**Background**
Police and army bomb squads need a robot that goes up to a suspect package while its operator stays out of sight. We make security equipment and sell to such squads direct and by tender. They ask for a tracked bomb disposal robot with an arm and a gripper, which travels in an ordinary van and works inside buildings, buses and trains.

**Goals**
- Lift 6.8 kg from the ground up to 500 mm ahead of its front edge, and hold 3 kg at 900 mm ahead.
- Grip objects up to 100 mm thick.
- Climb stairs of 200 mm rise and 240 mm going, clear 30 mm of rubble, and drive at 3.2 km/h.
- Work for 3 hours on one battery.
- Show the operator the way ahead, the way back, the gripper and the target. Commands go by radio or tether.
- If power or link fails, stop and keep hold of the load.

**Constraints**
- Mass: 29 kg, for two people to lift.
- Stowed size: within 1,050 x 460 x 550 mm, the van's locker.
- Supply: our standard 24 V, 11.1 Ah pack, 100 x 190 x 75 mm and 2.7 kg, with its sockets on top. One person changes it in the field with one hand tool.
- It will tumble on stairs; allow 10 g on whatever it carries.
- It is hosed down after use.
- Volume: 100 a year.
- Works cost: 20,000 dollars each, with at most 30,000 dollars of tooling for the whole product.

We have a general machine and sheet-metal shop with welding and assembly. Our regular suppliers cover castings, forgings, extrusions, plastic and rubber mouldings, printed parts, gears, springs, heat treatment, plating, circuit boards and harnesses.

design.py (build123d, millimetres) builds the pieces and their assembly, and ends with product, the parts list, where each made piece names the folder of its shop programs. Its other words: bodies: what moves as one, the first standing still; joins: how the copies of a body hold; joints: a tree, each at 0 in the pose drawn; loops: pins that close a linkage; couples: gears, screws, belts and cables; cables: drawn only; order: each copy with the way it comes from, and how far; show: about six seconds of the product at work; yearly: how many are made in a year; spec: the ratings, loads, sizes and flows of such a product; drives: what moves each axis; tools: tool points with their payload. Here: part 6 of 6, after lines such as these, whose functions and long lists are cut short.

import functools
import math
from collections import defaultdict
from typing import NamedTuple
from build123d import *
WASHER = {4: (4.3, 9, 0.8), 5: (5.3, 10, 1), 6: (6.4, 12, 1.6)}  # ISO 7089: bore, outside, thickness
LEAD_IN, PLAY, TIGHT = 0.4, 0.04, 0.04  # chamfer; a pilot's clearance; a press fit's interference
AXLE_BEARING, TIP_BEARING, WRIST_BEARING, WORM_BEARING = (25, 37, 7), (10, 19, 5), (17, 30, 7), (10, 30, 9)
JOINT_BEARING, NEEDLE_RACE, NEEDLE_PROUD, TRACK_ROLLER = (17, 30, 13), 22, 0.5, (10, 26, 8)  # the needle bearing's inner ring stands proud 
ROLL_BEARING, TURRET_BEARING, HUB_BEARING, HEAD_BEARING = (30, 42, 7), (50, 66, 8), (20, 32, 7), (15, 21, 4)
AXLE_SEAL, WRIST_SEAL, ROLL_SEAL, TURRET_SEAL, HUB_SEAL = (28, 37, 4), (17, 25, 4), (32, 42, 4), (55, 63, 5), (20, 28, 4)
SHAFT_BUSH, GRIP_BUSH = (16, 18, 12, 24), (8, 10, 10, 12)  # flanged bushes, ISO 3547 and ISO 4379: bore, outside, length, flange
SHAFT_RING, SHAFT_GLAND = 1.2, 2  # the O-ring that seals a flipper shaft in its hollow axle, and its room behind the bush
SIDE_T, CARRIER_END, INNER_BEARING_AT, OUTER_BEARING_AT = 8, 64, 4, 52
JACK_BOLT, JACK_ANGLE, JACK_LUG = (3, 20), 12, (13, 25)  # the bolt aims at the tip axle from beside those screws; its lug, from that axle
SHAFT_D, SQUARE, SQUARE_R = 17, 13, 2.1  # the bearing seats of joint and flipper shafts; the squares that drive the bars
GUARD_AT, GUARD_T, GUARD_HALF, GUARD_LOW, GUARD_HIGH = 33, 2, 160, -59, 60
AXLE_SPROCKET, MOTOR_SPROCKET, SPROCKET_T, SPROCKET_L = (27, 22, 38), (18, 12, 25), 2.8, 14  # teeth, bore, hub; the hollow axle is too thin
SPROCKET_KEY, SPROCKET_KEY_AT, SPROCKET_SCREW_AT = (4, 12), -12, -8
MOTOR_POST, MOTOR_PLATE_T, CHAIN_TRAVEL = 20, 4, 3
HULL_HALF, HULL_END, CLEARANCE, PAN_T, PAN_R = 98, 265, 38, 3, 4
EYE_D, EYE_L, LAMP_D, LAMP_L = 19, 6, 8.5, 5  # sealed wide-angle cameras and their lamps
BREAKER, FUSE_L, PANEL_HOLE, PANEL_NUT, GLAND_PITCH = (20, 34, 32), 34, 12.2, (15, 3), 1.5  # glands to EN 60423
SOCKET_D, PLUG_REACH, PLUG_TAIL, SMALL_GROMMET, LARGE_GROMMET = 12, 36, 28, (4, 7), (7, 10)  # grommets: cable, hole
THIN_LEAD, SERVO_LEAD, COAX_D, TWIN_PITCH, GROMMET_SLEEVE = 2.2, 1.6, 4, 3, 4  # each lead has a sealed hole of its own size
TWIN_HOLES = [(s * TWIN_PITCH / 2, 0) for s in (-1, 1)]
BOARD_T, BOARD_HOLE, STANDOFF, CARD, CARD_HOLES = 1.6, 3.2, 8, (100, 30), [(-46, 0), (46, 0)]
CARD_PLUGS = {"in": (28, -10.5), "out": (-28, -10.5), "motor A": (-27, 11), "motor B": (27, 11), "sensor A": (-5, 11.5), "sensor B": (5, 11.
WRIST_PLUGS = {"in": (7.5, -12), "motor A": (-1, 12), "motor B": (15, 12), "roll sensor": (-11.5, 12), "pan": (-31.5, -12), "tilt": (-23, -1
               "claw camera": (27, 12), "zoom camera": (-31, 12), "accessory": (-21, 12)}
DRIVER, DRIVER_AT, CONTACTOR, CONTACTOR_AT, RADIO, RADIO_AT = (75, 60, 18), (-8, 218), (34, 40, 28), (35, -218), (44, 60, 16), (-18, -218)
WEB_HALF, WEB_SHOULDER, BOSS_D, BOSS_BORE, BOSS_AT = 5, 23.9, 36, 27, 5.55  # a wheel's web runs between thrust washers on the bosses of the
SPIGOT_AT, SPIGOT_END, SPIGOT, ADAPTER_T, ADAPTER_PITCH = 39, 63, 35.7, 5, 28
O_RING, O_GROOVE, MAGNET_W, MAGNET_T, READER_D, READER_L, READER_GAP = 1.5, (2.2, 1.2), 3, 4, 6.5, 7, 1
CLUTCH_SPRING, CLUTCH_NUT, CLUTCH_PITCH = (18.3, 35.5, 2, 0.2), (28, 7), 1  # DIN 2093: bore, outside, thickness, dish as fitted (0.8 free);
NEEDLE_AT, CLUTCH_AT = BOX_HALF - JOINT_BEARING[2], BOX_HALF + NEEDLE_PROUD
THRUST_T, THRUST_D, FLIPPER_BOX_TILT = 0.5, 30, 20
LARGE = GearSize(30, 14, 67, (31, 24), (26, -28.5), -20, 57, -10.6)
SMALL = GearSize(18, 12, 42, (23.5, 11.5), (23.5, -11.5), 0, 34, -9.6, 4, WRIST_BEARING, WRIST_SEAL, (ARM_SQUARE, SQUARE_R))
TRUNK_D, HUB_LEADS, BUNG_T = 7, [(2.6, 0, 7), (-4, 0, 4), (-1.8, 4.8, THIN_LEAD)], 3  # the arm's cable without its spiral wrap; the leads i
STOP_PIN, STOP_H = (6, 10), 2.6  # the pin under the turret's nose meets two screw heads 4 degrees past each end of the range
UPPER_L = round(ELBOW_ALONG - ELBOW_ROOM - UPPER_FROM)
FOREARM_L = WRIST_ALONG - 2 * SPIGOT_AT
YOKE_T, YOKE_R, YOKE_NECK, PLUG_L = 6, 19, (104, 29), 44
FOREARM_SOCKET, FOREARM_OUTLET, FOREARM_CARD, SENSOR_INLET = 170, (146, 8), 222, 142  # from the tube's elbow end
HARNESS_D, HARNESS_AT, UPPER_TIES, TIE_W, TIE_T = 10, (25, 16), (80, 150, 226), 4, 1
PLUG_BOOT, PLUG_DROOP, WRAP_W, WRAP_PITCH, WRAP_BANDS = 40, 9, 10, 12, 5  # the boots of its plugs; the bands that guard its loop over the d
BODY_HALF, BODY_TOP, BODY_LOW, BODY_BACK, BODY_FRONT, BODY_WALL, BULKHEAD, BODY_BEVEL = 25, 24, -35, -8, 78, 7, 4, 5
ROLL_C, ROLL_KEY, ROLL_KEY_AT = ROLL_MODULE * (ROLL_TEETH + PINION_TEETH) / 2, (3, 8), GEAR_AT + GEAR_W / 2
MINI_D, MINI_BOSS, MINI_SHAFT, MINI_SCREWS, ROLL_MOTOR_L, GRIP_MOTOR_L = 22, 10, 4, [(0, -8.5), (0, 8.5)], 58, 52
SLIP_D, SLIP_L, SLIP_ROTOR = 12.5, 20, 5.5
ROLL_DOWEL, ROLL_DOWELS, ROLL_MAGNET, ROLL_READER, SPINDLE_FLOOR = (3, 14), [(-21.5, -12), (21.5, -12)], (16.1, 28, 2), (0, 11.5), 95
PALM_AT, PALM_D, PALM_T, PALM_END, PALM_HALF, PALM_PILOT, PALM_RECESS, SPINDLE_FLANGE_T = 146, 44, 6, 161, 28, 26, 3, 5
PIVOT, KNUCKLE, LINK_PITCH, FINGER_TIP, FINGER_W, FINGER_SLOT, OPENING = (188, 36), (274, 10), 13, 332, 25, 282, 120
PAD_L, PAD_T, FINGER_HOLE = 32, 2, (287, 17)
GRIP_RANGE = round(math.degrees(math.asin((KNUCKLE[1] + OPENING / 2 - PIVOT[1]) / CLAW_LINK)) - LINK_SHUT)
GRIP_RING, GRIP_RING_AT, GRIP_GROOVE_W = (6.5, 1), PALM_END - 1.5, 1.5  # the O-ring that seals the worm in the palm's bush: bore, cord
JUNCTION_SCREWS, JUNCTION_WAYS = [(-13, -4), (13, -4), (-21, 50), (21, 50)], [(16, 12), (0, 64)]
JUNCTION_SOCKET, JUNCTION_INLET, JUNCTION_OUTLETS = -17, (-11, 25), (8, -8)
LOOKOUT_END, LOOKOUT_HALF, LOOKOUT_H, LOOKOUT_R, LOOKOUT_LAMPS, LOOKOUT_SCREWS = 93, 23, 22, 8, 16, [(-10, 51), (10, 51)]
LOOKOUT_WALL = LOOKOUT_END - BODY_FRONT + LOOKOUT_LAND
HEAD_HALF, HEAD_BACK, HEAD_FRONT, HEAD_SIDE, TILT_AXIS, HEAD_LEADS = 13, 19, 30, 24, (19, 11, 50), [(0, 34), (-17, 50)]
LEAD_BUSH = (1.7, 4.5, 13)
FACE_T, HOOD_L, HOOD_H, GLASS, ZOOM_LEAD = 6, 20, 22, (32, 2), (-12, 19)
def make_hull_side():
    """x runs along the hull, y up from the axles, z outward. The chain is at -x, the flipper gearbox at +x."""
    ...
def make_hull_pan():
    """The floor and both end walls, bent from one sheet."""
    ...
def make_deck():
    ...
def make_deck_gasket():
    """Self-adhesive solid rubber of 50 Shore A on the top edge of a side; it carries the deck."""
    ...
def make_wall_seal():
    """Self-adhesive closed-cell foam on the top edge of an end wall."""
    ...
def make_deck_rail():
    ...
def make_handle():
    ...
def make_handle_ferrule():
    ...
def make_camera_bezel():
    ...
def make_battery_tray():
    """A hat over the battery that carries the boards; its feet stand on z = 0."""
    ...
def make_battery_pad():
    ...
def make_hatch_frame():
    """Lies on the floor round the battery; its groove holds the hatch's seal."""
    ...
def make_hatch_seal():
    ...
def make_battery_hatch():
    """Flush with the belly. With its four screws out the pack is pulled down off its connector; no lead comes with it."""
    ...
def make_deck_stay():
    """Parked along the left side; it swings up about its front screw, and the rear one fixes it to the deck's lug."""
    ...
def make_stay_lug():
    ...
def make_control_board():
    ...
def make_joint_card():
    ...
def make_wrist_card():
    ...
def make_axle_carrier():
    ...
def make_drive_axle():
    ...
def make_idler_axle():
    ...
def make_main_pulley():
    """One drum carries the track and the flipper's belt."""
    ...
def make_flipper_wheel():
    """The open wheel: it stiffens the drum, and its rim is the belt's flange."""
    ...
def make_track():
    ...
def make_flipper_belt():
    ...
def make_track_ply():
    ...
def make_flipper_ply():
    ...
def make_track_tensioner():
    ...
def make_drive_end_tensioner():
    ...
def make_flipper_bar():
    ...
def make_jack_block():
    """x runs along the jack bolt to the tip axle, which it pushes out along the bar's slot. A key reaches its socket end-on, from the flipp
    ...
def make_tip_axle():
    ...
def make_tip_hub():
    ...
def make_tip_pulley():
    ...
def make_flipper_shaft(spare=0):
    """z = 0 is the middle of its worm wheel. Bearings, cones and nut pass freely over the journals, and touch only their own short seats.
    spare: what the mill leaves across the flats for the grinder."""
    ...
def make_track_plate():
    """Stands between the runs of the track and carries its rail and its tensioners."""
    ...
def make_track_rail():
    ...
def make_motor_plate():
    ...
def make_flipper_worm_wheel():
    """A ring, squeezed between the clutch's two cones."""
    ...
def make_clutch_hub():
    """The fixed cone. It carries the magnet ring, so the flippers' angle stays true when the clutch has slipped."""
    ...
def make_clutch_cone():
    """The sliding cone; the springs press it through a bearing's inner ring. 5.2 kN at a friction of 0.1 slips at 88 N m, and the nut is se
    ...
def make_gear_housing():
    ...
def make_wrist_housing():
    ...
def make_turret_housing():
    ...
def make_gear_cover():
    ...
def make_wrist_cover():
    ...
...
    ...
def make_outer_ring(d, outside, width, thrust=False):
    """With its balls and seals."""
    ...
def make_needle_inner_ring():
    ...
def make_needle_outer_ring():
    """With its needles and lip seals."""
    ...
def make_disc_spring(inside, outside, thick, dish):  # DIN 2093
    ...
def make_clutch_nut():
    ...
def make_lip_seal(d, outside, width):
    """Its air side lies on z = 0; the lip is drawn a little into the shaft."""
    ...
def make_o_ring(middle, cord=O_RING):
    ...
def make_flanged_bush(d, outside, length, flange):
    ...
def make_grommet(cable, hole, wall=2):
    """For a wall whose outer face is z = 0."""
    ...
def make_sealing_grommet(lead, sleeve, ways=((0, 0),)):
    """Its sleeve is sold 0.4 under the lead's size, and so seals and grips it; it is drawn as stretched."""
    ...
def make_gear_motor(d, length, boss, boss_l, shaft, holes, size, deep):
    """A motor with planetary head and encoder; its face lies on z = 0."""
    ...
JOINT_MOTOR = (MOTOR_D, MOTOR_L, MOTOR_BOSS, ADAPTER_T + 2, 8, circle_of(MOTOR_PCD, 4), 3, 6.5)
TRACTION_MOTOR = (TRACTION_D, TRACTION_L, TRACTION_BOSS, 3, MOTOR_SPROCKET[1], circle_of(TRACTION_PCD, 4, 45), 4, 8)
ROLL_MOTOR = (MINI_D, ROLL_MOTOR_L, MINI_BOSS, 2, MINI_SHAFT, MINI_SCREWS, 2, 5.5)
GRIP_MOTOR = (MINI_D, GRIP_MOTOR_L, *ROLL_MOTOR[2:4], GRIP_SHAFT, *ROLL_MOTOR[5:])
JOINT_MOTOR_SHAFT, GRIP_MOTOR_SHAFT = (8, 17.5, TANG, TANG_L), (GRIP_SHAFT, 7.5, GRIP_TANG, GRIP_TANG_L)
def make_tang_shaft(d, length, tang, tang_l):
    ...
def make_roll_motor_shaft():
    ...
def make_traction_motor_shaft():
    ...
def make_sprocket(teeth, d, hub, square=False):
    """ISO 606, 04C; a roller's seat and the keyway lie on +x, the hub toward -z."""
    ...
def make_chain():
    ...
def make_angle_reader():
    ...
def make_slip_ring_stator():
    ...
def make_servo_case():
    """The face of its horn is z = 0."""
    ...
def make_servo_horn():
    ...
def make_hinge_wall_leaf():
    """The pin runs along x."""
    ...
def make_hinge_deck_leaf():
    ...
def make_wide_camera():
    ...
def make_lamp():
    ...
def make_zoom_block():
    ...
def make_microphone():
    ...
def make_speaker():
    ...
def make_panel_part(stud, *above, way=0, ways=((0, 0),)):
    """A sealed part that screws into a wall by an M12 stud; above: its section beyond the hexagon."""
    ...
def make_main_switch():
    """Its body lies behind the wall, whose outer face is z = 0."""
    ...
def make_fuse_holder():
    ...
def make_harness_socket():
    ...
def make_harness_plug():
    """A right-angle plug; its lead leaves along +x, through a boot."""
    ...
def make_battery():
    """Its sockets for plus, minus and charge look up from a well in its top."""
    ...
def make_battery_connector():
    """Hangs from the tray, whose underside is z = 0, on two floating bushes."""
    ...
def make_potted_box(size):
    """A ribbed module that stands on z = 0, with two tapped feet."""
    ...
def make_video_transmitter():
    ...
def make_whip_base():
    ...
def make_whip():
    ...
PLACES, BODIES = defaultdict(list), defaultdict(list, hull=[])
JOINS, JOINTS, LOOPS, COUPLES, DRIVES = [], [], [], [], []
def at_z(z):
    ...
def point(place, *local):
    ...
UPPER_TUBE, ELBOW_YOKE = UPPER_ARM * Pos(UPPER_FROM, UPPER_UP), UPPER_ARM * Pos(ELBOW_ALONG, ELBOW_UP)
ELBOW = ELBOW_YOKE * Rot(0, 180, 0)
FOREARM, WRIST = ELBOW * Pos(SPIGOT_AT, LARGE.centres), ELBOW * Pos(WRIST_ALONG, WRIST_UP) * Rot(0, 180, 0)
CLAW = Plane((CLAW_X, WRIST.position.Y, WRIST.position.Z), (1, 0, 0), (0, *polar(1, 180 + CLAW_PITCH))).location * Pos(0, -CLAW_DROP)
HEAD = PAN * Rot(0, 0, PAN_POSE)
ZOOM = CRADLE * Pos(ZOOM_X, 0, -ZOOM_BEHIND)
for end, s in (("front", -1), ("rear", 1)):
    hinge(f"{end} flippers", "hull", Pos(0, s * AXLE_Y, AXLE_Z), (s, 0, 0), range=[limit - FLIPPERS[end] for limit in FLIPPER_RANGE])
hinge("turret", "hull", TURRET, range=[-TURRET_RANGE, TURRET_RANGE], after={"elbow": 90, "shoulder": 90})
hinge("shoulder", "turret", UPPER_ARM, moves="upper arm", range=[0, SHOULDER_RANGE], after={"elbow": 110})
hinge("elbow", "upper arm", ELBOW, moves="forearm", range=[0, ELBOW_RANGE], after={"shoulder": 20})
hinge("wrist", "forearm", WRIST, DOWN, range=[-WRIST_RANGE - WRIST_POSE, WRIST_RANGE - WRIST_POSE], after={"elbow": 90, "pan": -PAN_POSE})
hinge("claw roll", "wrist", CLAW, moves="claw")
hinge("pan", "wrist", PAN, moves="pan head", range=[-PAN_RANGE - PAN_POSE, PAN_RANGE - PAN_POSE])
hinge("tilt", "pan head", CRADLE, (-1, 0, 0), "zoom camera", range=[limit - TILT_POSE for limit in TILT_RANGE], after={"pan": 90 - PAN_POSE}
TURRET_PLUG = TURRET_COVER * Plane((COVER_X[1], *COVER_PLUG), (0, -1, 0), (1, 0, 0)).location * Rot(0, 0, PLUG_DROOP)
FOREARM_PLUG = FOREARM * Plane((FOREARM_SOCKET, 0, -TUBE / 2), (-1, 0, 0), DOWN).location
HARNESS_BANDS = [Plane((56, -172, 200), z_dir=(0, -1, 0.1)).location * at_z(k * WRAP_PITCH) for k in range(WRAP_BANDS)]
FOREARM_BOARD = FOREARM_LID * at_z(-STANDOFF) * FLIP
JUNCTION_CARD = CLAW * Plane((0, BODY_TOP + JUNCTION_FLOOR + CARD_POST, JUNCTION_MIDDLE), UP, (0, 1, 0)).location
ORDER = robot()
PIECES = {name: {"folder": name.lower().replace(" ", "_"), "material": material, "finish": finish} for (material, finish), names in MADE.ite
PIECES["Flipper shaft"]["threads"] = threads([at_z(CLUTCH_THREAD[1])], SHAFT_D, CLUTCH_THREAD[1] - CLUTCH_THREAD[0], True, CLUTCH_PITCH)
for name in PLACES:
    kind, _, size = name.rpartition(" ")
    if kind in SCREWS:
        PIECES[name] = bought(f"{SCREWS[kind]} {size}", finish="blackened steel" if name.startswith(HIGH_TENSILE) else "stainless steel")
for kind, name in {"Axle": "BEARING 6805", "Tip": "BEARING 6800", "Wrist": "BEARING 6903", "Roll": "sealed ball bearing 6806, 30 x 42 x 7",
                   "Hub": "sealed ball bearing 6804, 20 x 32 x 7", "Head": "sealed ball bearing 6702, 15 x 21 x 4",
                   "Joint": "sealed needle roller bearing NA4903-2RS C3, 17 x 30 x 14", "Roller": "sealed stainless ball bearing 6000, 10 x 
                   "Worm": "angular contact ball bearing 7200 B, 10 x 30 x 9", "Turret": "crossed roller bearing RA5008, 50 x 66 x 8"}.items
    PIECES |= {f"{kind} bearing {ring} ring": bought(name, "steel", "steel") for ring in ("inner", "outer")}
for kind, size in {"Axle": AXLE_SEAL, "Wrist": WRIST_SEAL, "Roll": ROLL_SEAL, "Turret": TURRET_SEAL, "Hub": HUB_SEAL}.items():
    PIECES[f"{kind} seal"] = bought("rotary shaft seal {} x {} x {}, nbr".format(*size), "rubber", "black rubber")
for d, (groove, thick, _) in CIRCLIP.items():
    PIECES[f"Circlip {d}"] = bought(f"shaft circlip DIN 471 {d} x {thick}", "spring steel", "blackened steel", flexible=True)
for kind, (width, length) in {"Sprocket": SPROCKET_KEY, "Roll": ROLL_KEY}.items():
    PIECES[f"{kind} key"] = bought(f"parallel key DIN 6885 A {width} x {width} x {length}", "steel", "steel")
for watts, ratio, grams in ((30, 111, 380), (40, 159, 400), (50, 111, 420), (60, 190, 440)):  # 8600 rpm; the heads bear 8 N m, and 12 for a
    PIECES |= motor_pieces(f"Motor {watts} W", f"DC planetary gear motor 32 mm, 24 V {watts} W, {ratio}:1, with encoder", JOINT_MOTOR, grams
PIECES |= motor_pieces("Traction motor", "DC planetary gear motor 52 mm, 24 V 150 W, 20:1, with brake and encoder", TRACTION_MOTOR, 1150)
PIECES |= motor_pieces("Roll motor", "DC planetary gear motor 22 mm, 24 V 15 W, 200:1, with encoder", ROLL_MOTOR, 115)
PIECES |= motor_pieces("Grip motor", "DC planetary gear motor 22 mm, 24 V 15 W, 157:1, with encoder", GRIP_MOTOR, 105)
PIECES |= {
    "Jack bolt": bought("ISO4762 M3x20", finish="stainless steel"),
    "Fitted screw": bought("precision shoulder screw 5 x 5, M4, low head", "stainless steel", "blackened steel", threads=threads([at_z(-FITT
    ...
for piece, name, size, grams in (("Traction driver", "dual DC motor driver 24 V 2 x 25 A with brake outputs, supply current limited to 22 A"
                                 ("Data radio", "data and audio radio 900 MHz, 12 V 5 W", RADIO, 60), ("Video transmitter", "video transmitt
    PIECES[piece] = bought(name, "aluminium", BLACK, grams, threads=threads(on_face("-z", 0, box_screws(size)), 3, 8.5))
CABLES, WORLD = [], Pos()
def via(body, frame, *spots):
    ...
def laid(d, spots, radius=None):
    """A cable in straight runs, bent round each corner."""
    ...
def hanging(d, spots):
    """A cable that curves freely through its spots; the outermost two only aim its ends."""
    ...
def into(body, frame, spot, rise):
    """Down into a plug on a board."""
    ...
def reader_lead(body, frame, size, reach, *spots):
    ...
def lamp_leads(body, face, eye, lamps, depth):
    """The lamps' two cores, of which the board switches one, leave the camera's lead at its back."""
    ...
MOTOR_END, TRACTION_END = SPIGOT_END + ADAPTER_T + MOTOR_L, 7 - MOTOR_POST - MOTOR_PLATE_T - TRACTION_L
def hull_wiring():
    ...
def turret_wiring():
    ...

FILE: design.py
def arm_wiring():
    (x, y), tube, boot = HARNESS_AT, UPPER_TUBE, [(0, 0, PLUG_REACH), (PLUG_TAIL + PLUG_BOOT, 0, PLUG_REACH)]
    hanging(HARNESS_D, via("turret", TURRET_PLUG, *boot) + via("turret", WORLD, *[band.position for band in HARNESS_BANDS], (54, -242, 210))
            + via("upper arm", WORLD, (38, -262, 231), (24, -225, 252), (19, -165, 264), (11, -85, 283))
            + via("upper arm", tube, (PLUG_L - 4, y, x + 9), *[(along, y, x) for along in UPPER_TIES], (UPPER_L - PLUG_L, y, x + 9))
            + via("upper arm", WORLD, (17, 235, 224), (20, 285, 203), (16, 335, 201)) + via("forearm", WORLD, (12, 372, 224), (12, 325, 253), (16, 250, 272))
            + via("forearm", FOREARM_PLUG, *boot[::-1]))
    card = lambda plug, rise: into("forearm", FOREARM_BOARD, CARD_PLUGS[plug], rise)
    laid(TRUNK_D, via("forearm", FOREARM, (FOREARM_CARD - 28, 10, 4), (*FOREARM_OUTLET, 4), (*FOREARM_OUTLET, -44), (FOREARM_OUTLET[0] - 38, 30, -44),
                               (FOREARM_OUTLET[0] - 30, 30, 28), (FOREARM_OUTLET[0] + 50, 6, 28), (FOREARM_L - 20, -8, 31))
         + via("wrist", WORLD, (-55, -252, 335), (-47, -256, 365), (-29, -250, 386), (-10, -238, 387), (8, -227, 375))
         + via("wrist", CLAW, *[(JUNCTION_INLET[0], JUNCTION_TOP + h, JUNCTION_INLET[1]) for h in (14, -3)]), 24)
    # inside the forearm
    laid(4, via("forearm", FOREARM, (FOREARM_SOCKET, 0, -15), (FOREARM_SOCKET + 14, 0, -8), (FOREARM_CARD + 10, 8, -8)) + card("in", 0)[1:])  # the bare cores
    for end, s, channel in ((MOTOR_END - SPIGOT_AT, 1, "A"), (FOREARM_L + SPIGOT_AT - MOTOR_END, -1, "B")):
        laid(3, via("forearm", FOREARM, (end, -7, -5), (end + 12 * s, -7, -5)) + card(f"motor {channel}", 13))
    for frame, size, (inlet, _), channel in zip((ELBOW, WRIST), (LARGE, SMALL), sensor_inlets(), "AB"):
        laid(THIN_LEAD, reader_lead("forearm", frame, size, 46, (60, size.centres - 26, -6)) + via("forearm", FOREARM, (inlet, -29, 0), (inlet, -7, 0)) + card(f"sensor {channel}", 19))


def wrist_wiring():
    card = lambda plug, rise=10: into("wrist", JUNCTION_CARD, WRIST_PLUGS[plug], rise)[::-1]
    inside = functools.partial(via, "wrist", CLAW)
    (_, way), (_, eye_way), top = *JUNCTION_WAYS, JUNCTION_TOP - 4
    # inside the wrist
    for plug, z, route in (("motor A", way - 2, [(16, -ROLL_C, way - 2), (0, -ROLL_C, 3), (0, -ROLL_C, BODY_FRONT - BULKHEAD - ROLL_MOTOR_L)]),
                           ("motor B", way, [(16, 0, way), (0, 0, 40), (0, 0, BODY_FRONT - SLIP_L)]),
                           ("claw camera", way + 2, [(16, 14, way + 2), (0, 14, eye_way), (0, LOOKOUT_EYE, eye_way), (0, LOOKOUT_EYE, LOOKOUT_END - EYE_L)])):
        laid(1.6, card(plug) + inside((16, top, z), *route))
    lamp_leads("wrist", CLAW * at_z(LOOKOUT_END), (0, LOOKOUT_EYE), lookout_lamps(), LOOKOUT_WALL + 5)
    laid(1.2, card("roll sensor") + inside((14, top, way), (14, ROLL_READER[1], way), (*ROLL_READER, 50), (*ROLL_READER, BODY_FRONT - BULKHEAD - 4)))
    for k in (-1, 0, 1):  # the sheath of the wrist's loop ends under the lid, and its cores go on to their plug
        x, z = JUNCTION_INLET[0] + 1.6 * k, JUNCTION_INLET[1]
        laid(1.5, inside((x, JUNCTION_TOP - 3, z), (x, top - 2, z - 5), (x, top - 2, z - 13)) + card("in")[:1])
    laid(1.6, inside((BODY_HALF - 4, JUNCTION_PORTS + 3, JUNCTION_SOCKET), (12, JUNCTION_PORTS + 3, JUNCTION_SOCKET)) + card("accessory")[:1])
    laid(1.6, via("claw", CLAW, (0, 0, BODY_FRONT + 12), (0, 0, PALM_AT + PALM_RECESS - GRIP_MOTOR_L)))
    camera_outlet, servo_outlet = [CLAW * place for place in junction_outlets()]
    for (s, _), channel, (x, z) in zip(TWIN_HOLES[::-1], ("pan", "tilt"), HEAD_LEADS):
        laid(SERVO_LEAD, card(channel, 7.4) + via("wrist", servo_outlet, (s, 0, -4), (s, 0, 15), (12 + s, 5, 110)) + via("pan head", HEAD, (x, HEAD_BACK + 22, z), (x, 6, z)))
    laid(1.6, card("zoom camera", 7.4) + via("wrist", camera_outlet, (0, 0, -5)))
    back = ZOOM * Rot(0, 180, 0)
    hanging(SMALL_GROMMET[0], via("wrist", camera_outlet, (0, 0, -30), (0, 0, -5), (0, 0, -2), (0, 0, 4), (0, 0, 9)) + via("wrist", WORLD, (42, -105, 343), (50, -55, 360))
            + via("zoom camera", back, (ZOOM_LEAD[0] - 2, -18, 36), (ZOOM_LEAD[0], 8, 31), (*ZOOM_LEAD, 11), (*ZOOM_LEAD, 5), (*ZOOM_LEAD, -2), (ZOOM_LEAD[0], 16, -16), (ZOOM_LEAD[0], 10, -30)))


for wiring in (hull_wiring, turret_wiring, arm_wiring, wrist_wiring):
    wiring()


def copies(name, piece):
    return [place * piece for place in PLACES[name]]


if __name__ == "__main__":
    assembly = Compound(children=[
        *copies("Hull side", make_hull_side()),  # Hull side
        *copies("Axle carrier", make_axle_carrier()),  # Axle carrier
        *copies("Drive axle", make_drive_axle()),  # Drive axle
        *copies("Idler axle", make_idler_axle()),  # Idler axle
        *copies("Motor plate", make_motor_plate()),  # Motor plate
        *copies("Gear housing", make_gear_housing()),  # Gear housing
        *copies("Flipper shaft", make_flipper_shaft()),  # Flipper shaft
        *copies("Worm wheel", make_worm_wheel()),  # Worm wheel
        *copies("Gear cover", make_gear_cover()),  # Gear cover
        *copies("Worm", make_worm()),  # Worm
        *copies("Worm cap", make_worm_cap()),  # Worm cap
        *copies("Motor adapter", make_motor_adapter()),  # Motor adapter
        *copies("Hull pan", make_hull_pan()),  # Hull pan
        *copies("Camera bezel", make_camera_bezel()),  # Camera bezel
        *copies("Mast foot", make_mast_foot()),  # Mast foot
        *copies("Antenna post", make_antenna_post()),  # Antenna post
        *copies("Battery tray", make_battery_tray()),  # Battery tray
        *copies("Battery pad", make_battery_pad()),  # Battery pad
        *copies("Control board", make_control_board()),  # Control board
        *copies("Joint card", make_joint_card()),  # Joint card
        *copies("Track rail", make_track_rail()),  # Track rail
        *copies("Track plate", make_track_plate()),  # Track plate
        *copies("Track tensioner", make_track_tensioner()),  # Track tensioner
        *copies("Main pulley", make_main_pulley()),  # Main pulley
        *copies("Flipper wheel", make_flipper_wheel()),  # Flipper wheel
        *copies("Track", make_track()),  # Track
        *copies("Tip hub", make_tip_hub()),  # Tip hub
        *copies("Tip pulley", make_tip_pulley()),  # Tip pulley
        *copies("Tip axle", make_tip_axle()),  # Tip axle
        *copies("Jack block", make_jack_block()),  # Jack block
        *copies("Flipper bar", make_flipper_bar()),  # Flipper bar
        *copies("Flipper belt", make_flipper_belt()),  # Flipper belt
        *copies("Deck gasket", make_deck_gasket()),  # Deck gasket
        *copies("Turret ring", make_turret_ring()),  # Turret ring
        *copies("Deck", make_deck()),  # Deck
        *copies("Deck rail", make_deck_rail()),  # Deck rail
        *copies("Handle", make_handle()),  # Handle
        *copies("Handle ferrule", make_handle_ferrule()),  # Handle ferrule
        *copies("Turret hub", make_turret_hub()),  # Turret hub
        *copies("Turret plate", make_turret_plate()),  # Turret plate
        *copies("Joint shaft", make_joint_shaft()),  # Joint shaft
        *copies("Arm worm wheel", make_arm_worm_wheel()),  # Arm worm wheel
        *copies("Turret cover", make_turret_cover()),  # Turret cover
        *copies("Upper arm tube", make_upper_arm_tube()),  # Upper arm tube
        *copies("Tube plug", make_tube_plug()),  # Tube plug
        *copies("Shoulder yoke", make_shoulder_yoke()),  # Shoulder yoke
        *copies("Forearm tube", make_forearm_tube()),  # Forearm tube
        *copies("Wrist housing", make_wrist_housing()),  # Wrist housing
        *copies("Wrist shaft", make_wrist_shaft()),  # Wrist shaft
        *copies("Wrist worm wheel", make_wrist_worm_wheel()),  # Wrist worm wheel
        *copies("Wrist cover", make_wrist_cover()),  # Wrist cover
        *copies("Elbow yoke", make_elbow_yoke()),  # Elbow yoke
        *copies("Wrist arm", make_wrist_arm()),  # Wrist arm
        *copies("Wrist body", make_wrist_body()),  # Wrist body
        *copies("Roll pinion", make_roll_pinion()),  # Roll pinion
        *copies("Roll housing", make_roll_housing()),  # Roll housing
        *copies("Roll spindle", make_roll_spindle()),  # Roll spindle
        *copies("Roll gear", make_roll_gear()),  # Roll gear
        *copies("Claw palm", make_claw_palm()),  # Claw palm
        *copies("Grip worm", make_grip_worm()),  # Grip worm
        *copies("Claw nose", make_claw_nose()),  # Claw nose
        *copies("Claw plate", make_claw_plate()),  # Claw plate
        *copies("Inner link", make_inner_link()),  # Inner link
        *copies("Upper sector", make_upper_sector()),  # Upper sector
        *copies("Outer link", make_outer_link()),  # Outer link
        *copies("Finger", make_finger()),  # Finger
        *copies("Finger pad", make_finger_pad()),  # Finger pad
        *copies("Lower sector", make_lower_sector()),  # Lower sector
        *copies("Junction box", make_junction_box()),  # Junction box
        *copies("Junction lid", make_junction_lid()),  # Junction lid
        *copies("Claw camera box", make_claw_camera_box()),  # Claw camera box
        *copies("Pan head", make_pan_head()),  # Pan head
        *copies("Camera bracket", make_camera_bracket()),  # Camera bracket
        *copies("Tilt cradle", make_tilt_cradle()),  # Tilt cradle
        *copies("Zoom case", make_zoom_case()),  # Zoom case
        *copies("Zoom back", make_zoom_back()),  # Zoom back
        *copies("Zoom hood", make_zoom_hood()),  # Zoom hood
        *copies("Mast", make_mast()),  # Mast
        *copies("Mast side arm", make_mast_side_arm()),  # Mast side arm
        *copies("Mast head", make_mast_head()),  # Mast head
        *copies("Mast camera box", make_mast_camera_box()),  # Mast camera box
        *copies("Mast camera cover", make_mast_camera_cover()),  # Mast camera cover
        *copies("Antenna boom", make_antenna_boom()),  # Antenna boom
        *copies("Antenna holder", make_antenna_holder()),  # Antenna holder
        *copies("Turret housing", make_turret_housing()),  # Turret housing
        *copies("Turret gear cover", make_turret_gear_cover()),  # Turret gear cover
        *copies("Turret clamp", make_turret_clamp()),  # Turret clamp
        *copies("Hub bung", make_hub_bung()),  # Hub bung
        *copies("Spigot seal", make_spigot_seal()),  # Spigot seal
        *copies("Worm collar", make_worm_collar()),  # Worm collar
        *copies("Bearing sleeve", make_bearing_sleeve()),  # Bearing sleeve
        *copies("Right shoulder yoke", make_right_shoulder_yoke()),  # Right shoulder yoke
        *copies("Right elbow yoke", make_right_elbow_yoke()),  # Right elbow yoke
        *copies("Forearm lid", make_forearm_lid()),  # Forearm lid
        *copies("Pinion bridge", make_pinion_bridge()),  # Pinion bridge
        *copies("Wrist card", make_wrist_card()),  # Wrist card
        *copies("Pivot plate", make_pivot_plate()),  # Pivot plate
        *copies("Pivot hub", make_pivot_hub()),  # Pivot hub
        *copies("Hatch frame", make_hatch_frame()),  # Hatch frame
        *copies("Hatch seal", make_hatch_seal()),  # Hatch seal
        *copies("Wall seal", make_wall_seal()),  # Wall seal
        *copies("Battery hatch", make_battery_hatch()),  # Battery hatch
        *copies("Deck stay", make_deck_stay()),  # Deck stay
        *copies("Stay lug", make_stay_lug()),  # Stay lug
        *copies("Flipper worm wheel", make_flipper_worm_wheel()),  # Flipper worm wheel
        *copies("Clutch hub", make_clutch_hub()),  # Clutch hub
        *copies("Clutch cone", make_clutch_cone()),  # Clutch cone
        *copies("Drive end tensioner", make_drive_end_tensioner()),  # Drive end tensioner
        *copies("Accessory socket", make_panel_part(4, (14, 3), (14, 8, 1))),  # Accessory socket
        *copies("Angle reader", make_angle_reader()),  # Angle reader
        *copies("Axle bearing inner ring", make_inner_ring(*AXLE_BEARING)),  # Axle bearing inner ring
        *copies("Axle bearing outer ring", make_outer_ring(*AXLE_BEARING)),  # Axle bearing outer ring
        *copies("Axle seal", make_lip_seal(*AXLE_SEAL)),  # Axle seal
        *copies("Axle sprocket", make_sprocket(*AXLE_SPROCKET, square=True)),  # Axle sprocket
        *copies("Battery", make_battery()),  # Battery
        *copies("Battery connector", make_battery_connector()),  # Battery connector
        *copies("Cable gland", make_panel_part(8, (15, 3), (15, 14, 2), way=COAX_D)),  # Cable gland
        *copies("Cable tie", make_cable_tie()),  # Cable tie
        *copies("Boom tie", make_boom_tie()),  # Boom tie
        *copies("Chain", make_chain()),  # Chain
        *copies("Charging socket", make_panel_part(8, (15, 3), (15, 12, 1))),  # Charging socket
        *copies("Feed socket", make_panel_part(8, (15, 3), (15, 12, 1))),  # Feed socket
        *copies("Circlip 10", make_circlip(10)),  # Circlip 10
        *copies("Circlip 17", make_circlip(17)),  # Circlip 17
        *copies("Circlip 25", make_circlip(25)),  # Circlip 25
        *copies("Circlip 30", make_circlip(30)),  # Circlip 30
        *copies("Clinch nut M4", make_clinch_nut(4)),  # Clinch nut M4
        *copies("Clinch nut M5", make_clinch_nut(5)),  # Clinch nut M5
        *copies("Clutch nut", make_clutch_nut()),  # Clutch nut
        *copies("Clutch shim", make_sleeve(SHAFT_D + 0.1, WEB_SHOULDER, NEEDLE_AT - NEEDLE_PROUD - WEB_HALF)),  # Clutch shim
        *copies("Clutch spring", make_disc_spring(*CLUTCH_SPRING)),  # Clutch spring
        *copies("Contactor", make_potted_box(CONTACTOR)),  # Contactor
        *copies("Cover O-ring", make_o_ring(LARGE.cavity - O_GROOVE[1])),  # Cover O-ring
        *copies("Data radio", make_potted_box(RADIO)),  # Data radio
        *copies("Dowel 3x14", make_dowel(3, 14)),  # Dowel 3x14
        *copies("Dowel 4x22", make_dowel(4, 22)),  # Dowel 4x22
        *copies("Dowel 4x24", make_dowel(4, 24)),  # Dowel 4x24
        *copies("Dowel 6x10", make_dowel(*STOP_PIN)),  # Dowel 6x10
        *copies("Fitted screw", make_fitted_screw()),  # Fitted screw
        *copies("Flipper ply", make_flipper_ply()),  # Flipper ply
        *copies("Fuse holder", make_fuse_holder()),  # Fuse holder
        *copies("Gland nut", make_tapped_hexagon(PANEL_NUT[0], SOCKET_D, PANEL_NUT[1])),  # Gland nut
        *copies("Grip bush", make_flanged_bush(*GRIP_BUSH)),  # Grip bush
        *copies("Grip motor", make_gear_motor(*GRIP_MOTOR)),  # Grip motor
        *copies("Grip motor shaft", make_tang_shaft(*GRIP_MOTOR_SHAFT)),  # Grip motor shaft
        *copies("Harness band", make_sleeve(HARNESS_D, HARNESS_D + 2 * TIE_T, WRAP_W)),  # Harness band
        *copies("Harness plug", make_harness_plug()),  # Harness plug
        *copies("Harness socket", make_harness_socket()),  # Harness socket
        *copies("Hinge deck leaf", make_hinge_deck_leaf()),  # Hinge deck leaf
        *copies("Hinge wall leaf", make_hinge_wall_leaf()),  # Hinge wall leaf
        *copies("Head bearing inner ring", make_inner_ring(*HEAD_BEARING)),  # Head bearing inner ring
        *copies("Head bearing outer ring", make_outer_ring(*HEAD_BEARING)),  # Head bearing outer ring
        *copies("Hub bearing inner ring", make_inner_ring(*HUB_BEARING)),  # Hub bearing inner ring
        *copies("Hub bearing outer ring", make_outer_ring(*HUB_BEARING)),  # Hub bearing outer ring
        *copies("Hub seal", make_lip_seal(*HUB_SEAL)),  # Hub seal
        *copies("Jack bolt", make_cap_screw(*JACK_BOLT)),  # Jack bolt
        *copies("Joint bearing inner ring", make_needle_inner_ring()),  # Joint bearing inner ring
        *copies("Joint bearing outer ring", make_needle_outer_ring()),  # Joint bearing outer ring
        *copies("Joint washer", make_sleeve(WEB_SHOULDER + 0.2, BOSS_D, THRUST_T)),  # Joint washer
        *copies("Lamp", make_lamp()),  # Lamp
        *copies("Large grommet", make_grommet(*LARGE_GROMMET)),  # Large grommet
        *copies("Large washer", make_sleeve(WASHER[6][0], 18, WASHER[6][2])),  # Large washer
        *copies("Lead grommet", make_sleeve(*LEAD_BUSH)),  # Lead grommet
        *copies("Magnet ring", make_sleeve(LARGE.magnet - 2 * MAGNET_W, LARGE.magnet, MAGNET_T)),  # Magnet ring
        *copies("Main switch", make_main_switch()),  # Main switch
        *copies("Microphone", make_microphone()),  # Microphone
        *copies("Motor 30 W", make_gear_motor(*JOINT_MOTOR)),  # Motor 30 W
        *copies("Motor 30 W shaft", make_tang_shaft(*JOINT_MOTOR_SHAFT)),  # Motor 30 W shaft
        *copies("Motor 40 W", make_gear_motor(*JOINT_MOTOR)),  # Motor 40 W
        *copies("Motor 40 W shaft", make_tang_shaft(*JOINT_MOTOR_SHAFT)),  # Motor 40 W shaft
        *copies("Motor 50 W", make_gear_motor(*JOINT_MOTOR)),  # Motor 50 W
        *copies("Motor 50 W shaft", make_tang_shaft(*JOINT_MOTOR_SHAFT)),  # Motor 50 W shaft
        *copies("Motor 60 W", make_gear_motor(*JOINT_MOTOR)),  # Motor 60 W
        *copies("Motor 60 W shaft", make_tang_shaft(*JOINT_MOTOR_SHAFT)),  # Motor 60 W shaft
        *copies("Motor spacer", make_sleeve(WASHER[4][0], 10, MOTOR_POST)),  # Motor spacer
        *copies("Motor sprocket", make_sprocket(*MOTOR_SPROCKET)),  # Motor sprocket
        *copies("Nut M4", make_tapped_hexagon(7, 4, 3.2)),  # Nut M4
        *copies("Panel nut", make_tapped_hexagon(PANEL_NUT[0], SOCKET_D, PANEL_NUT[1])),  # Panel nut
        *copies("Roll bearing inner ring", make_inner_ring(*ROLL_BEARING)),  # Roll bearing inner ring
        *copies("Roll bearing outer ring", make_outer_ring(*ROLL_BEARING)),  # Roll bearing outer ring
        *copies("Roll key", make_parallel_key(*ROLL_KEY)),  # Roll key
        *copies("Roll magnet ring", make_sleeve(*ROLL_MAGNET)),  # Roll magnet ring
        *copies("Roll motor", make_gear_motor(*ROLL_MOTOR)),  # Roll motor
        *copies("Roll motor shaft", make_roll_motor_shaft()),  # Roll motor shaft
        *copies("Roll seal", make_lip_seal(*ROLL_SEAL)),  # Roll seal
        *copies("Roller bearing inner ring", make_inner_ring(*TRACK_ROLLER, thrust=True)),  # Roller bearing inner ring
        *copies("Roller bearing outer ring", make_outer_ring(*TRACK_ROLLER, thrust=True)),  # Roller bearing outer ring
        *copies("Sealing grommet", make_sealing_grommet(THIN_LEAD, GROMMET_SLEEVE)),  # Sealing grommet
        *copies("Servo", make_servo_case()),  # Servo
        *copies("Servo horn", make_servo_horn()),  # Servo horn
        *copies("Shaft bush", make_flanged_bush(*SHAFT_BUSH)),  # Shaft bush
        *copies("Shaft O-ring", make_o_ring(sum(SHAFT_BUSH[:2]) / 2, SHAFT_RING)),  # Shaft O-ring
        *copies("Grip O-ring", make_o_ring(sum(GRIP_RING), GRIP_RING[1])),  # Grip O-ring
        *copies("Slip ring", make_slip_ring_stator()),  # Slip ring
        *copies("Slip ring rotor", make_dowel(SLIP_ROTOR - PLAY, 18)),  # Slip ring rotor
        *copies("Small grommet", make_grommet(*SMALL_GROMMET)),  # Small grommet
        *copies("Speaker", make_speaker()),  # Speaker
        *copies("Sprocket key", make_parallel_key(*SPROCKET_KEY)),  # Sprocket key
        *copies("Standoff", make_tapped_hexagon(5.5, 3, STANDOFF)),  # Standoff
        *copies("Tether socket", make_panel_part(8, (15, 3), (15, 14, 1))),  # Tether socket
        *copies("Thrust washer", make_sleeve(SHAFT_D + 0.1, THRUST_D, THRUST_T)),  # Thrust washer
        *copies("Tip bearing inner ring", make_inner_ring(*TIP_BEARING)),  # Tip bearing inner ring
        *copies("Tip bearing outer ring", make_outer_ring(*TIP_BEARING)),  # Tip bearing outer ring
        *copies("Track ply", make_track_ply()),  # Track ply
        *copies("Track spacer", make_sleeve(WASHER[6][0], 12, GUARD_AT - SIDE_T)),  # Track spacer
        *copies("Traction driver", make_potted_box(DRIVER)),  # Traction driver
        *copies("Traction motor", make_gear_motor(*TRACTION_MOTOR)),  # Traction motor
        *copies("Traction motor shaft", make_traction_motor_shaft()),  # Traction motor shaft
        *copies("Turret bearing inner ring", make_inner_ring(*TURRET_BEARING)),  # Turret bearing inner ring
        *copies("Turret bearing outer ring", make_outer_ring(*TURRET_BEARING)),  # Turret bearing outer ring

        *copies("Turret seal", make_lip_seal(*TURRET_SEAL)),  # Turret seal
        *copies("Twin gland", make_panel_part(8, (15, 3), (15, 14, 2), way=THIN_LEAD, ways=TWIN_HOLES)),  # Twin gland
        *copies("Twin grommet", make_sealing_grommet(SERVO_LEAD, 1.5, TWIN_HOLES)),  # Twin grommet
        *copies("Video transmitter", make_video_transmitter()),  # Video transmitter
        *copies("Wall grommet", make_grommet(*LARGE_GROMMET, PAN_T)),  # Wall grommet
        *copies("Washer M4", make_sleeve(*WASHER[4])),  # Washer M4
        *copies("Washer M5", make_sleeve(*WASHER[5])),  # Washer M5
        *copies("Washer M6", make_sleeve(*WASHER[6])),  # Washer M6
        *copies("Whip", make_whip()),  # Whip
        *copies("Whip base", make_whip_base()),  # Whip base
        *copies("Wide camera", make_wide_camera()),  # Wide camera
        *copies("Window", make_dowel(GLASS[0] - 0.1, GLASS[1], 0.2)),  # Window
        *copies("Worm bearing inner ring", make_inner_ring(*WORM_BEARING, thrust=True)),  # Worm bearing inner ring
        *copies("Worm bearing outer ring", make_outer_ring(*WORM_BEARING, thrust=True)),  # Worm bearing outer ring
        *copies("Wrist O-ring", make_o_ring(SMALL.cavity - O_GROOVE[1])),  # Wrist O-ring
        *copies("Wrist bearing inner ring", make_inner_ring(*WRIST_BEARING)),  # Wrist bearing inner ring
        *copies("Wrist bearing outer ring", make_outer_ring(*WRIST_BEARING)),  # Wrist bearing outer ring
        *copies("Wrist seal", make_lip_seal(*WRIST_SEAL)),  # Wrist seal
        *copies("Wrist magnet ring", make_sleeve(SMALL.magnet - 2 * MAGNET_W, SMALL.magnet, MAGNET_T)),  # Wrist magnet ring
        *copies("Zoom block", make_zoom_block()),  # Zoom block
        *copies("Button screw M3x5", make_button_screw(3, 5)),  # Button screw M3x5
        *copies("Button screw M3x6", make_button_screw(3, 6)),  # Button screw M3x6
        *copies("Button screw M3x8", make_button_screw(3, 8)),  # Button screw M3x8
        *copies("Button screw M3x10", make_button_screw(3, 10)),  # Button screw M3x10
        *copies("Button screw M3x14", make_button_screw(3, 14)),  # Button screw M3x14
        *copies("Button screw M3x16", make_button_screw(3, 16)),  # Button screw M3x16
        *copies("Button screw M4x6", make_button_screw(4, 6)),  # Button screw M4x6
        *copies("Button screw M4x8", make_button_screw(4, 8)),  # Button screw M4x8
        *copies("Button screw M5x12", make_button_screw(5, 12)),  # Button screw M5x12
        *copies("Button screw M5x16", make_button_screw(5, 16)),  # Button screw M5x16
        *copies("Button screw M6x12", make_button_screw(6, 12)),  # Button screw M6x12
        *copies("Button screw M6x35", make_button_screw(6, 35)),  # Button screw M6x35
        *copies("Cap screw M2x6", make_cap_screw(2, 6)),  # Cap screw M2x6
        *copies("Cap screw M2x8", make_cap_screw(2, 8)),  # Cap screw M2x8
        *copies("Cap screw M2.5x8", make_cap_screw(2.5, 8)),  # Cap screw M2.5x8
        *copies("Cap screw M2.5x16", make_cap_screw(2.5, 16)),  # Cap screw M2.5x16
        *copies("Cap screw M3x10", make_cap_screw(3, 10)),  # Cap screw M3x10
        *copies("Cap screw M3x12", make_cap_screw(3, 12)),  # Cap screw M3x12
        *copies("Cap screw M3x20", make_cap_screw(3, 20)),  # Cap screw M3x20
        *copies("Cap screw M3x35", make_cap_screw(3, 35)),  # Cap screw M3x35
        *copies("Cap screw M4x10", make_cap_screw(4, 10)),  # Cap screw M4x10
        *copies("Cap screw M4x12", make_cap_screw(4, 12)),  # Cap screw M4x12
        *copies("Cap screw M4x20", make_cap_screw(4, 20)),  # Cap screw M4x20
        *copies("Cap screw M4x30", make_cap_screw(4, 30)),  # Cap screw M4x30
        *copies("Cap screw M4x50", make_cap_screw(4, 50)),  # Cap screw M4x50
        *copies("Cap screw M5x10", make_cap_screw(5, 10)),  # Cap screw M5x10
        *copies("Cap screw M5x16", make_cap_screw(5, 16)),  # Cap screw M5x16
        *copies("Countersunk screw M3x8", make_countersunk_screw(3, 8)),  # Countersunk screw M3x8
        *copies("Countersunk screw M3x10", make_countersunk_screw(3, 10)),  # Countersunk screw M3x10
        *copies("Countersunk screw M4x8", make_countersunk_screw(4, 8)),  # Countersunk screw M4x8
        *copies("Countersunk screw M4x10", make_countersunk_screw(4, 10)),  # Countersunk screw M4x10
        *copies("Countersunk screw M4x12", make_countersunk_screw(4, 12)),  # Countersunk screw M4x12
        *copies("Countersunk screw M4x16", make_countersunk_screw(4, 16)),  # Countersunk screw M4x16
        *copies("Countersunk screw M5x12", make_countersunk_screw(5, 12)),  # Countersunk screw M5x12
        *copies("Countersunk screw M5x16", make_countersunk_screw(5, 16)),  # Countersunk screw M5x16
        *copies("Countersunk screw M8x20", make_countersunk_screw(8, 20)),  # Countersunk screw M8x20
        *copies("Set screw M2.5x3", make_set_screw(2.5, 3)),  # Set screw M2.5x3
        *copies("Set screw M4x5", make_set_screw(4, 5)),  # Set screw M4x5
        *copies("Set screw M4x8", make_set_screw(4, 8)),  # Set screw M4x8
        *copies("Thumb screw", make_thumb_screw()),  # Thumb screw
    ])

product = {
    "name": "Tracked bomb disposal robot",
    "yearly": 100,
    "pieces": PIECES,
    "bodies": dict(BODIES),
    "joins": JOINS,
    "joints": JOINTS,
    "loops": LOOPS,
    "couples": COUPLES,
    "drives": DRIVES,
    "tools": [{"on": "Finger-2", "at": point(CLAW, 0, 0, FINGER_TIP - PAD_L / 2), "payload_kg": 6.8}],
    # The rated lift holds to 1.0 m ahead of the shoulder with the front flippers down, and to 0.4 m abeam; at full reach it is 4 kg ahead, and the bare claw abeam.
    # The controller stops the arm short of tipping, by the joints' angles, the shoulder's current and the control board's tilt sensor.
    # Rails
    #   24 V, 35 A: battery (11.1 Ah, 35 A), by its connector and 6 mm2 cores through the 35 A breaker, which is also the stop button and cuts everything but the feed socket, whose lead has its own 10 A breaker for that; the returns meet at the traction driver
    #   24 V, 22 A: from the breaker through the contactor (coil on the control board's "coil" output) to the traction driver, which limits its own draw; both motors stalled at 25 A take 21 A
    #   24 V, 12 A: from the breaker through the 15 A fuse beside it and 2 x AWG 16 each way to the control board; a 7.5 A blade fuse each for the two hull cards and the arm, in one cable with their RS-485 bus, and 3 A for the board and the coil
    #   24 V, 4 A: from a fuse on the forearm's card, by the wrist loop, to the wrist card
    #   24 V, 0.5 A: accessory socket, behind a resetting fuse on the wrist card; the tether carries no power, only video and a bus of its own, behind its own transceiver, resistors and surge diodes
    #   29 V, 5 A: charging socket, straight to the pack's fused charge port, so it charges with the breaker out
    #   24 V, 10 A: feed socket, through a 10 A blade fuse and a diode on the control board, which keeps its pins dead in use; with the breaker out a second pack drives the flippers by it, and the board keeps the contactor open
    #   12 V, 2 A: control board, for data radio, speaker and video transmitter (1.2 A)
    #   12 V, 1 A: control board, for the front, rear and mast cameras and their switched lamps (0.75 A)
    #   12 V, 1 A: wrist card, for the claw and zoom cameras and the claw's switched lamps (0.5 A)
    #   5 V: 1 A on the control board and on each joint card, 2 A on the wrist card, for logic, encoders, angle readers and servos
    # Loads, each with its driver or input and its cable
    #   traction motors, their brakes and encoders: traction driver, 2 x 25 A; two 2.5 mm2 cores each along the hull, and a lead for brake and encoder
    #   flipper motors (3 A at peak), encoders and angle readers: first joint card on the tray, 2 x 4.6 A with current sense; a lead each
    #   turret and shoulder (3.4 A at peak), likewise: second joint card on the tray; the leads of the shoulder's motor and angle reader go up through the turret's hub
    #   elbow (3 A at peak) and wrist, likewise: joint card in the forearm; bus through the hub, then the harness along the upper arm
    #   roll and grip motors, their encoders and the roll's angle reader: wrist card, 2 x 1 A with current sense, which sets the grip's force; the grip's six cores by the slip ring
    #   pan and tilt servos: a plug each on the wrist card; two leads along the gold bracket
    #   claw camera with its lamps, zoom camera with its command line: a plug each on the wrist card; their two video cores pass wrist loop, forearm card and harness to the video switch
    #   front, rear and mast cameras with their lamps, video transmitter, tether: a plug and a lead each from the control board
    #   microphone, speaker and whip: data radio; a lead each, the whip's through a gland in the rear wall
    "cables": CABLES,  # each is one sheath round all its cores, drawn without its plug and its service loop
    "order": ORDER,
    "show": [{"move": {"left track": 360, "right track": 360, "front flippers": -146, "rear flippers": -100, "elbow": 20, "wrist": -20}, "seconds": 1.5},
             {"move": {"shoulder": 85, "elbow": 60, "wrist": 15, "pan": 20, "tilt": 10, "grip": GRIP_RANGE}, "seconds": 1.5},
             {"move": {"turret": 20, "shoulder": 120, "elbow": 45, "wrist": 35, "claw roll": 90}, "seconds": 1.2},
             {"move": {"grip": 12}, "seconds": 0.6},
             {"move": {"turret": -15, "shoulder": 75, "elbow": 55, "wrist": 15, "left track": 120, "right track": 120}, "seconds": 1.4}],
    "spec": {"grams": 29000, "volts": 24, "run_hours": 3},
}
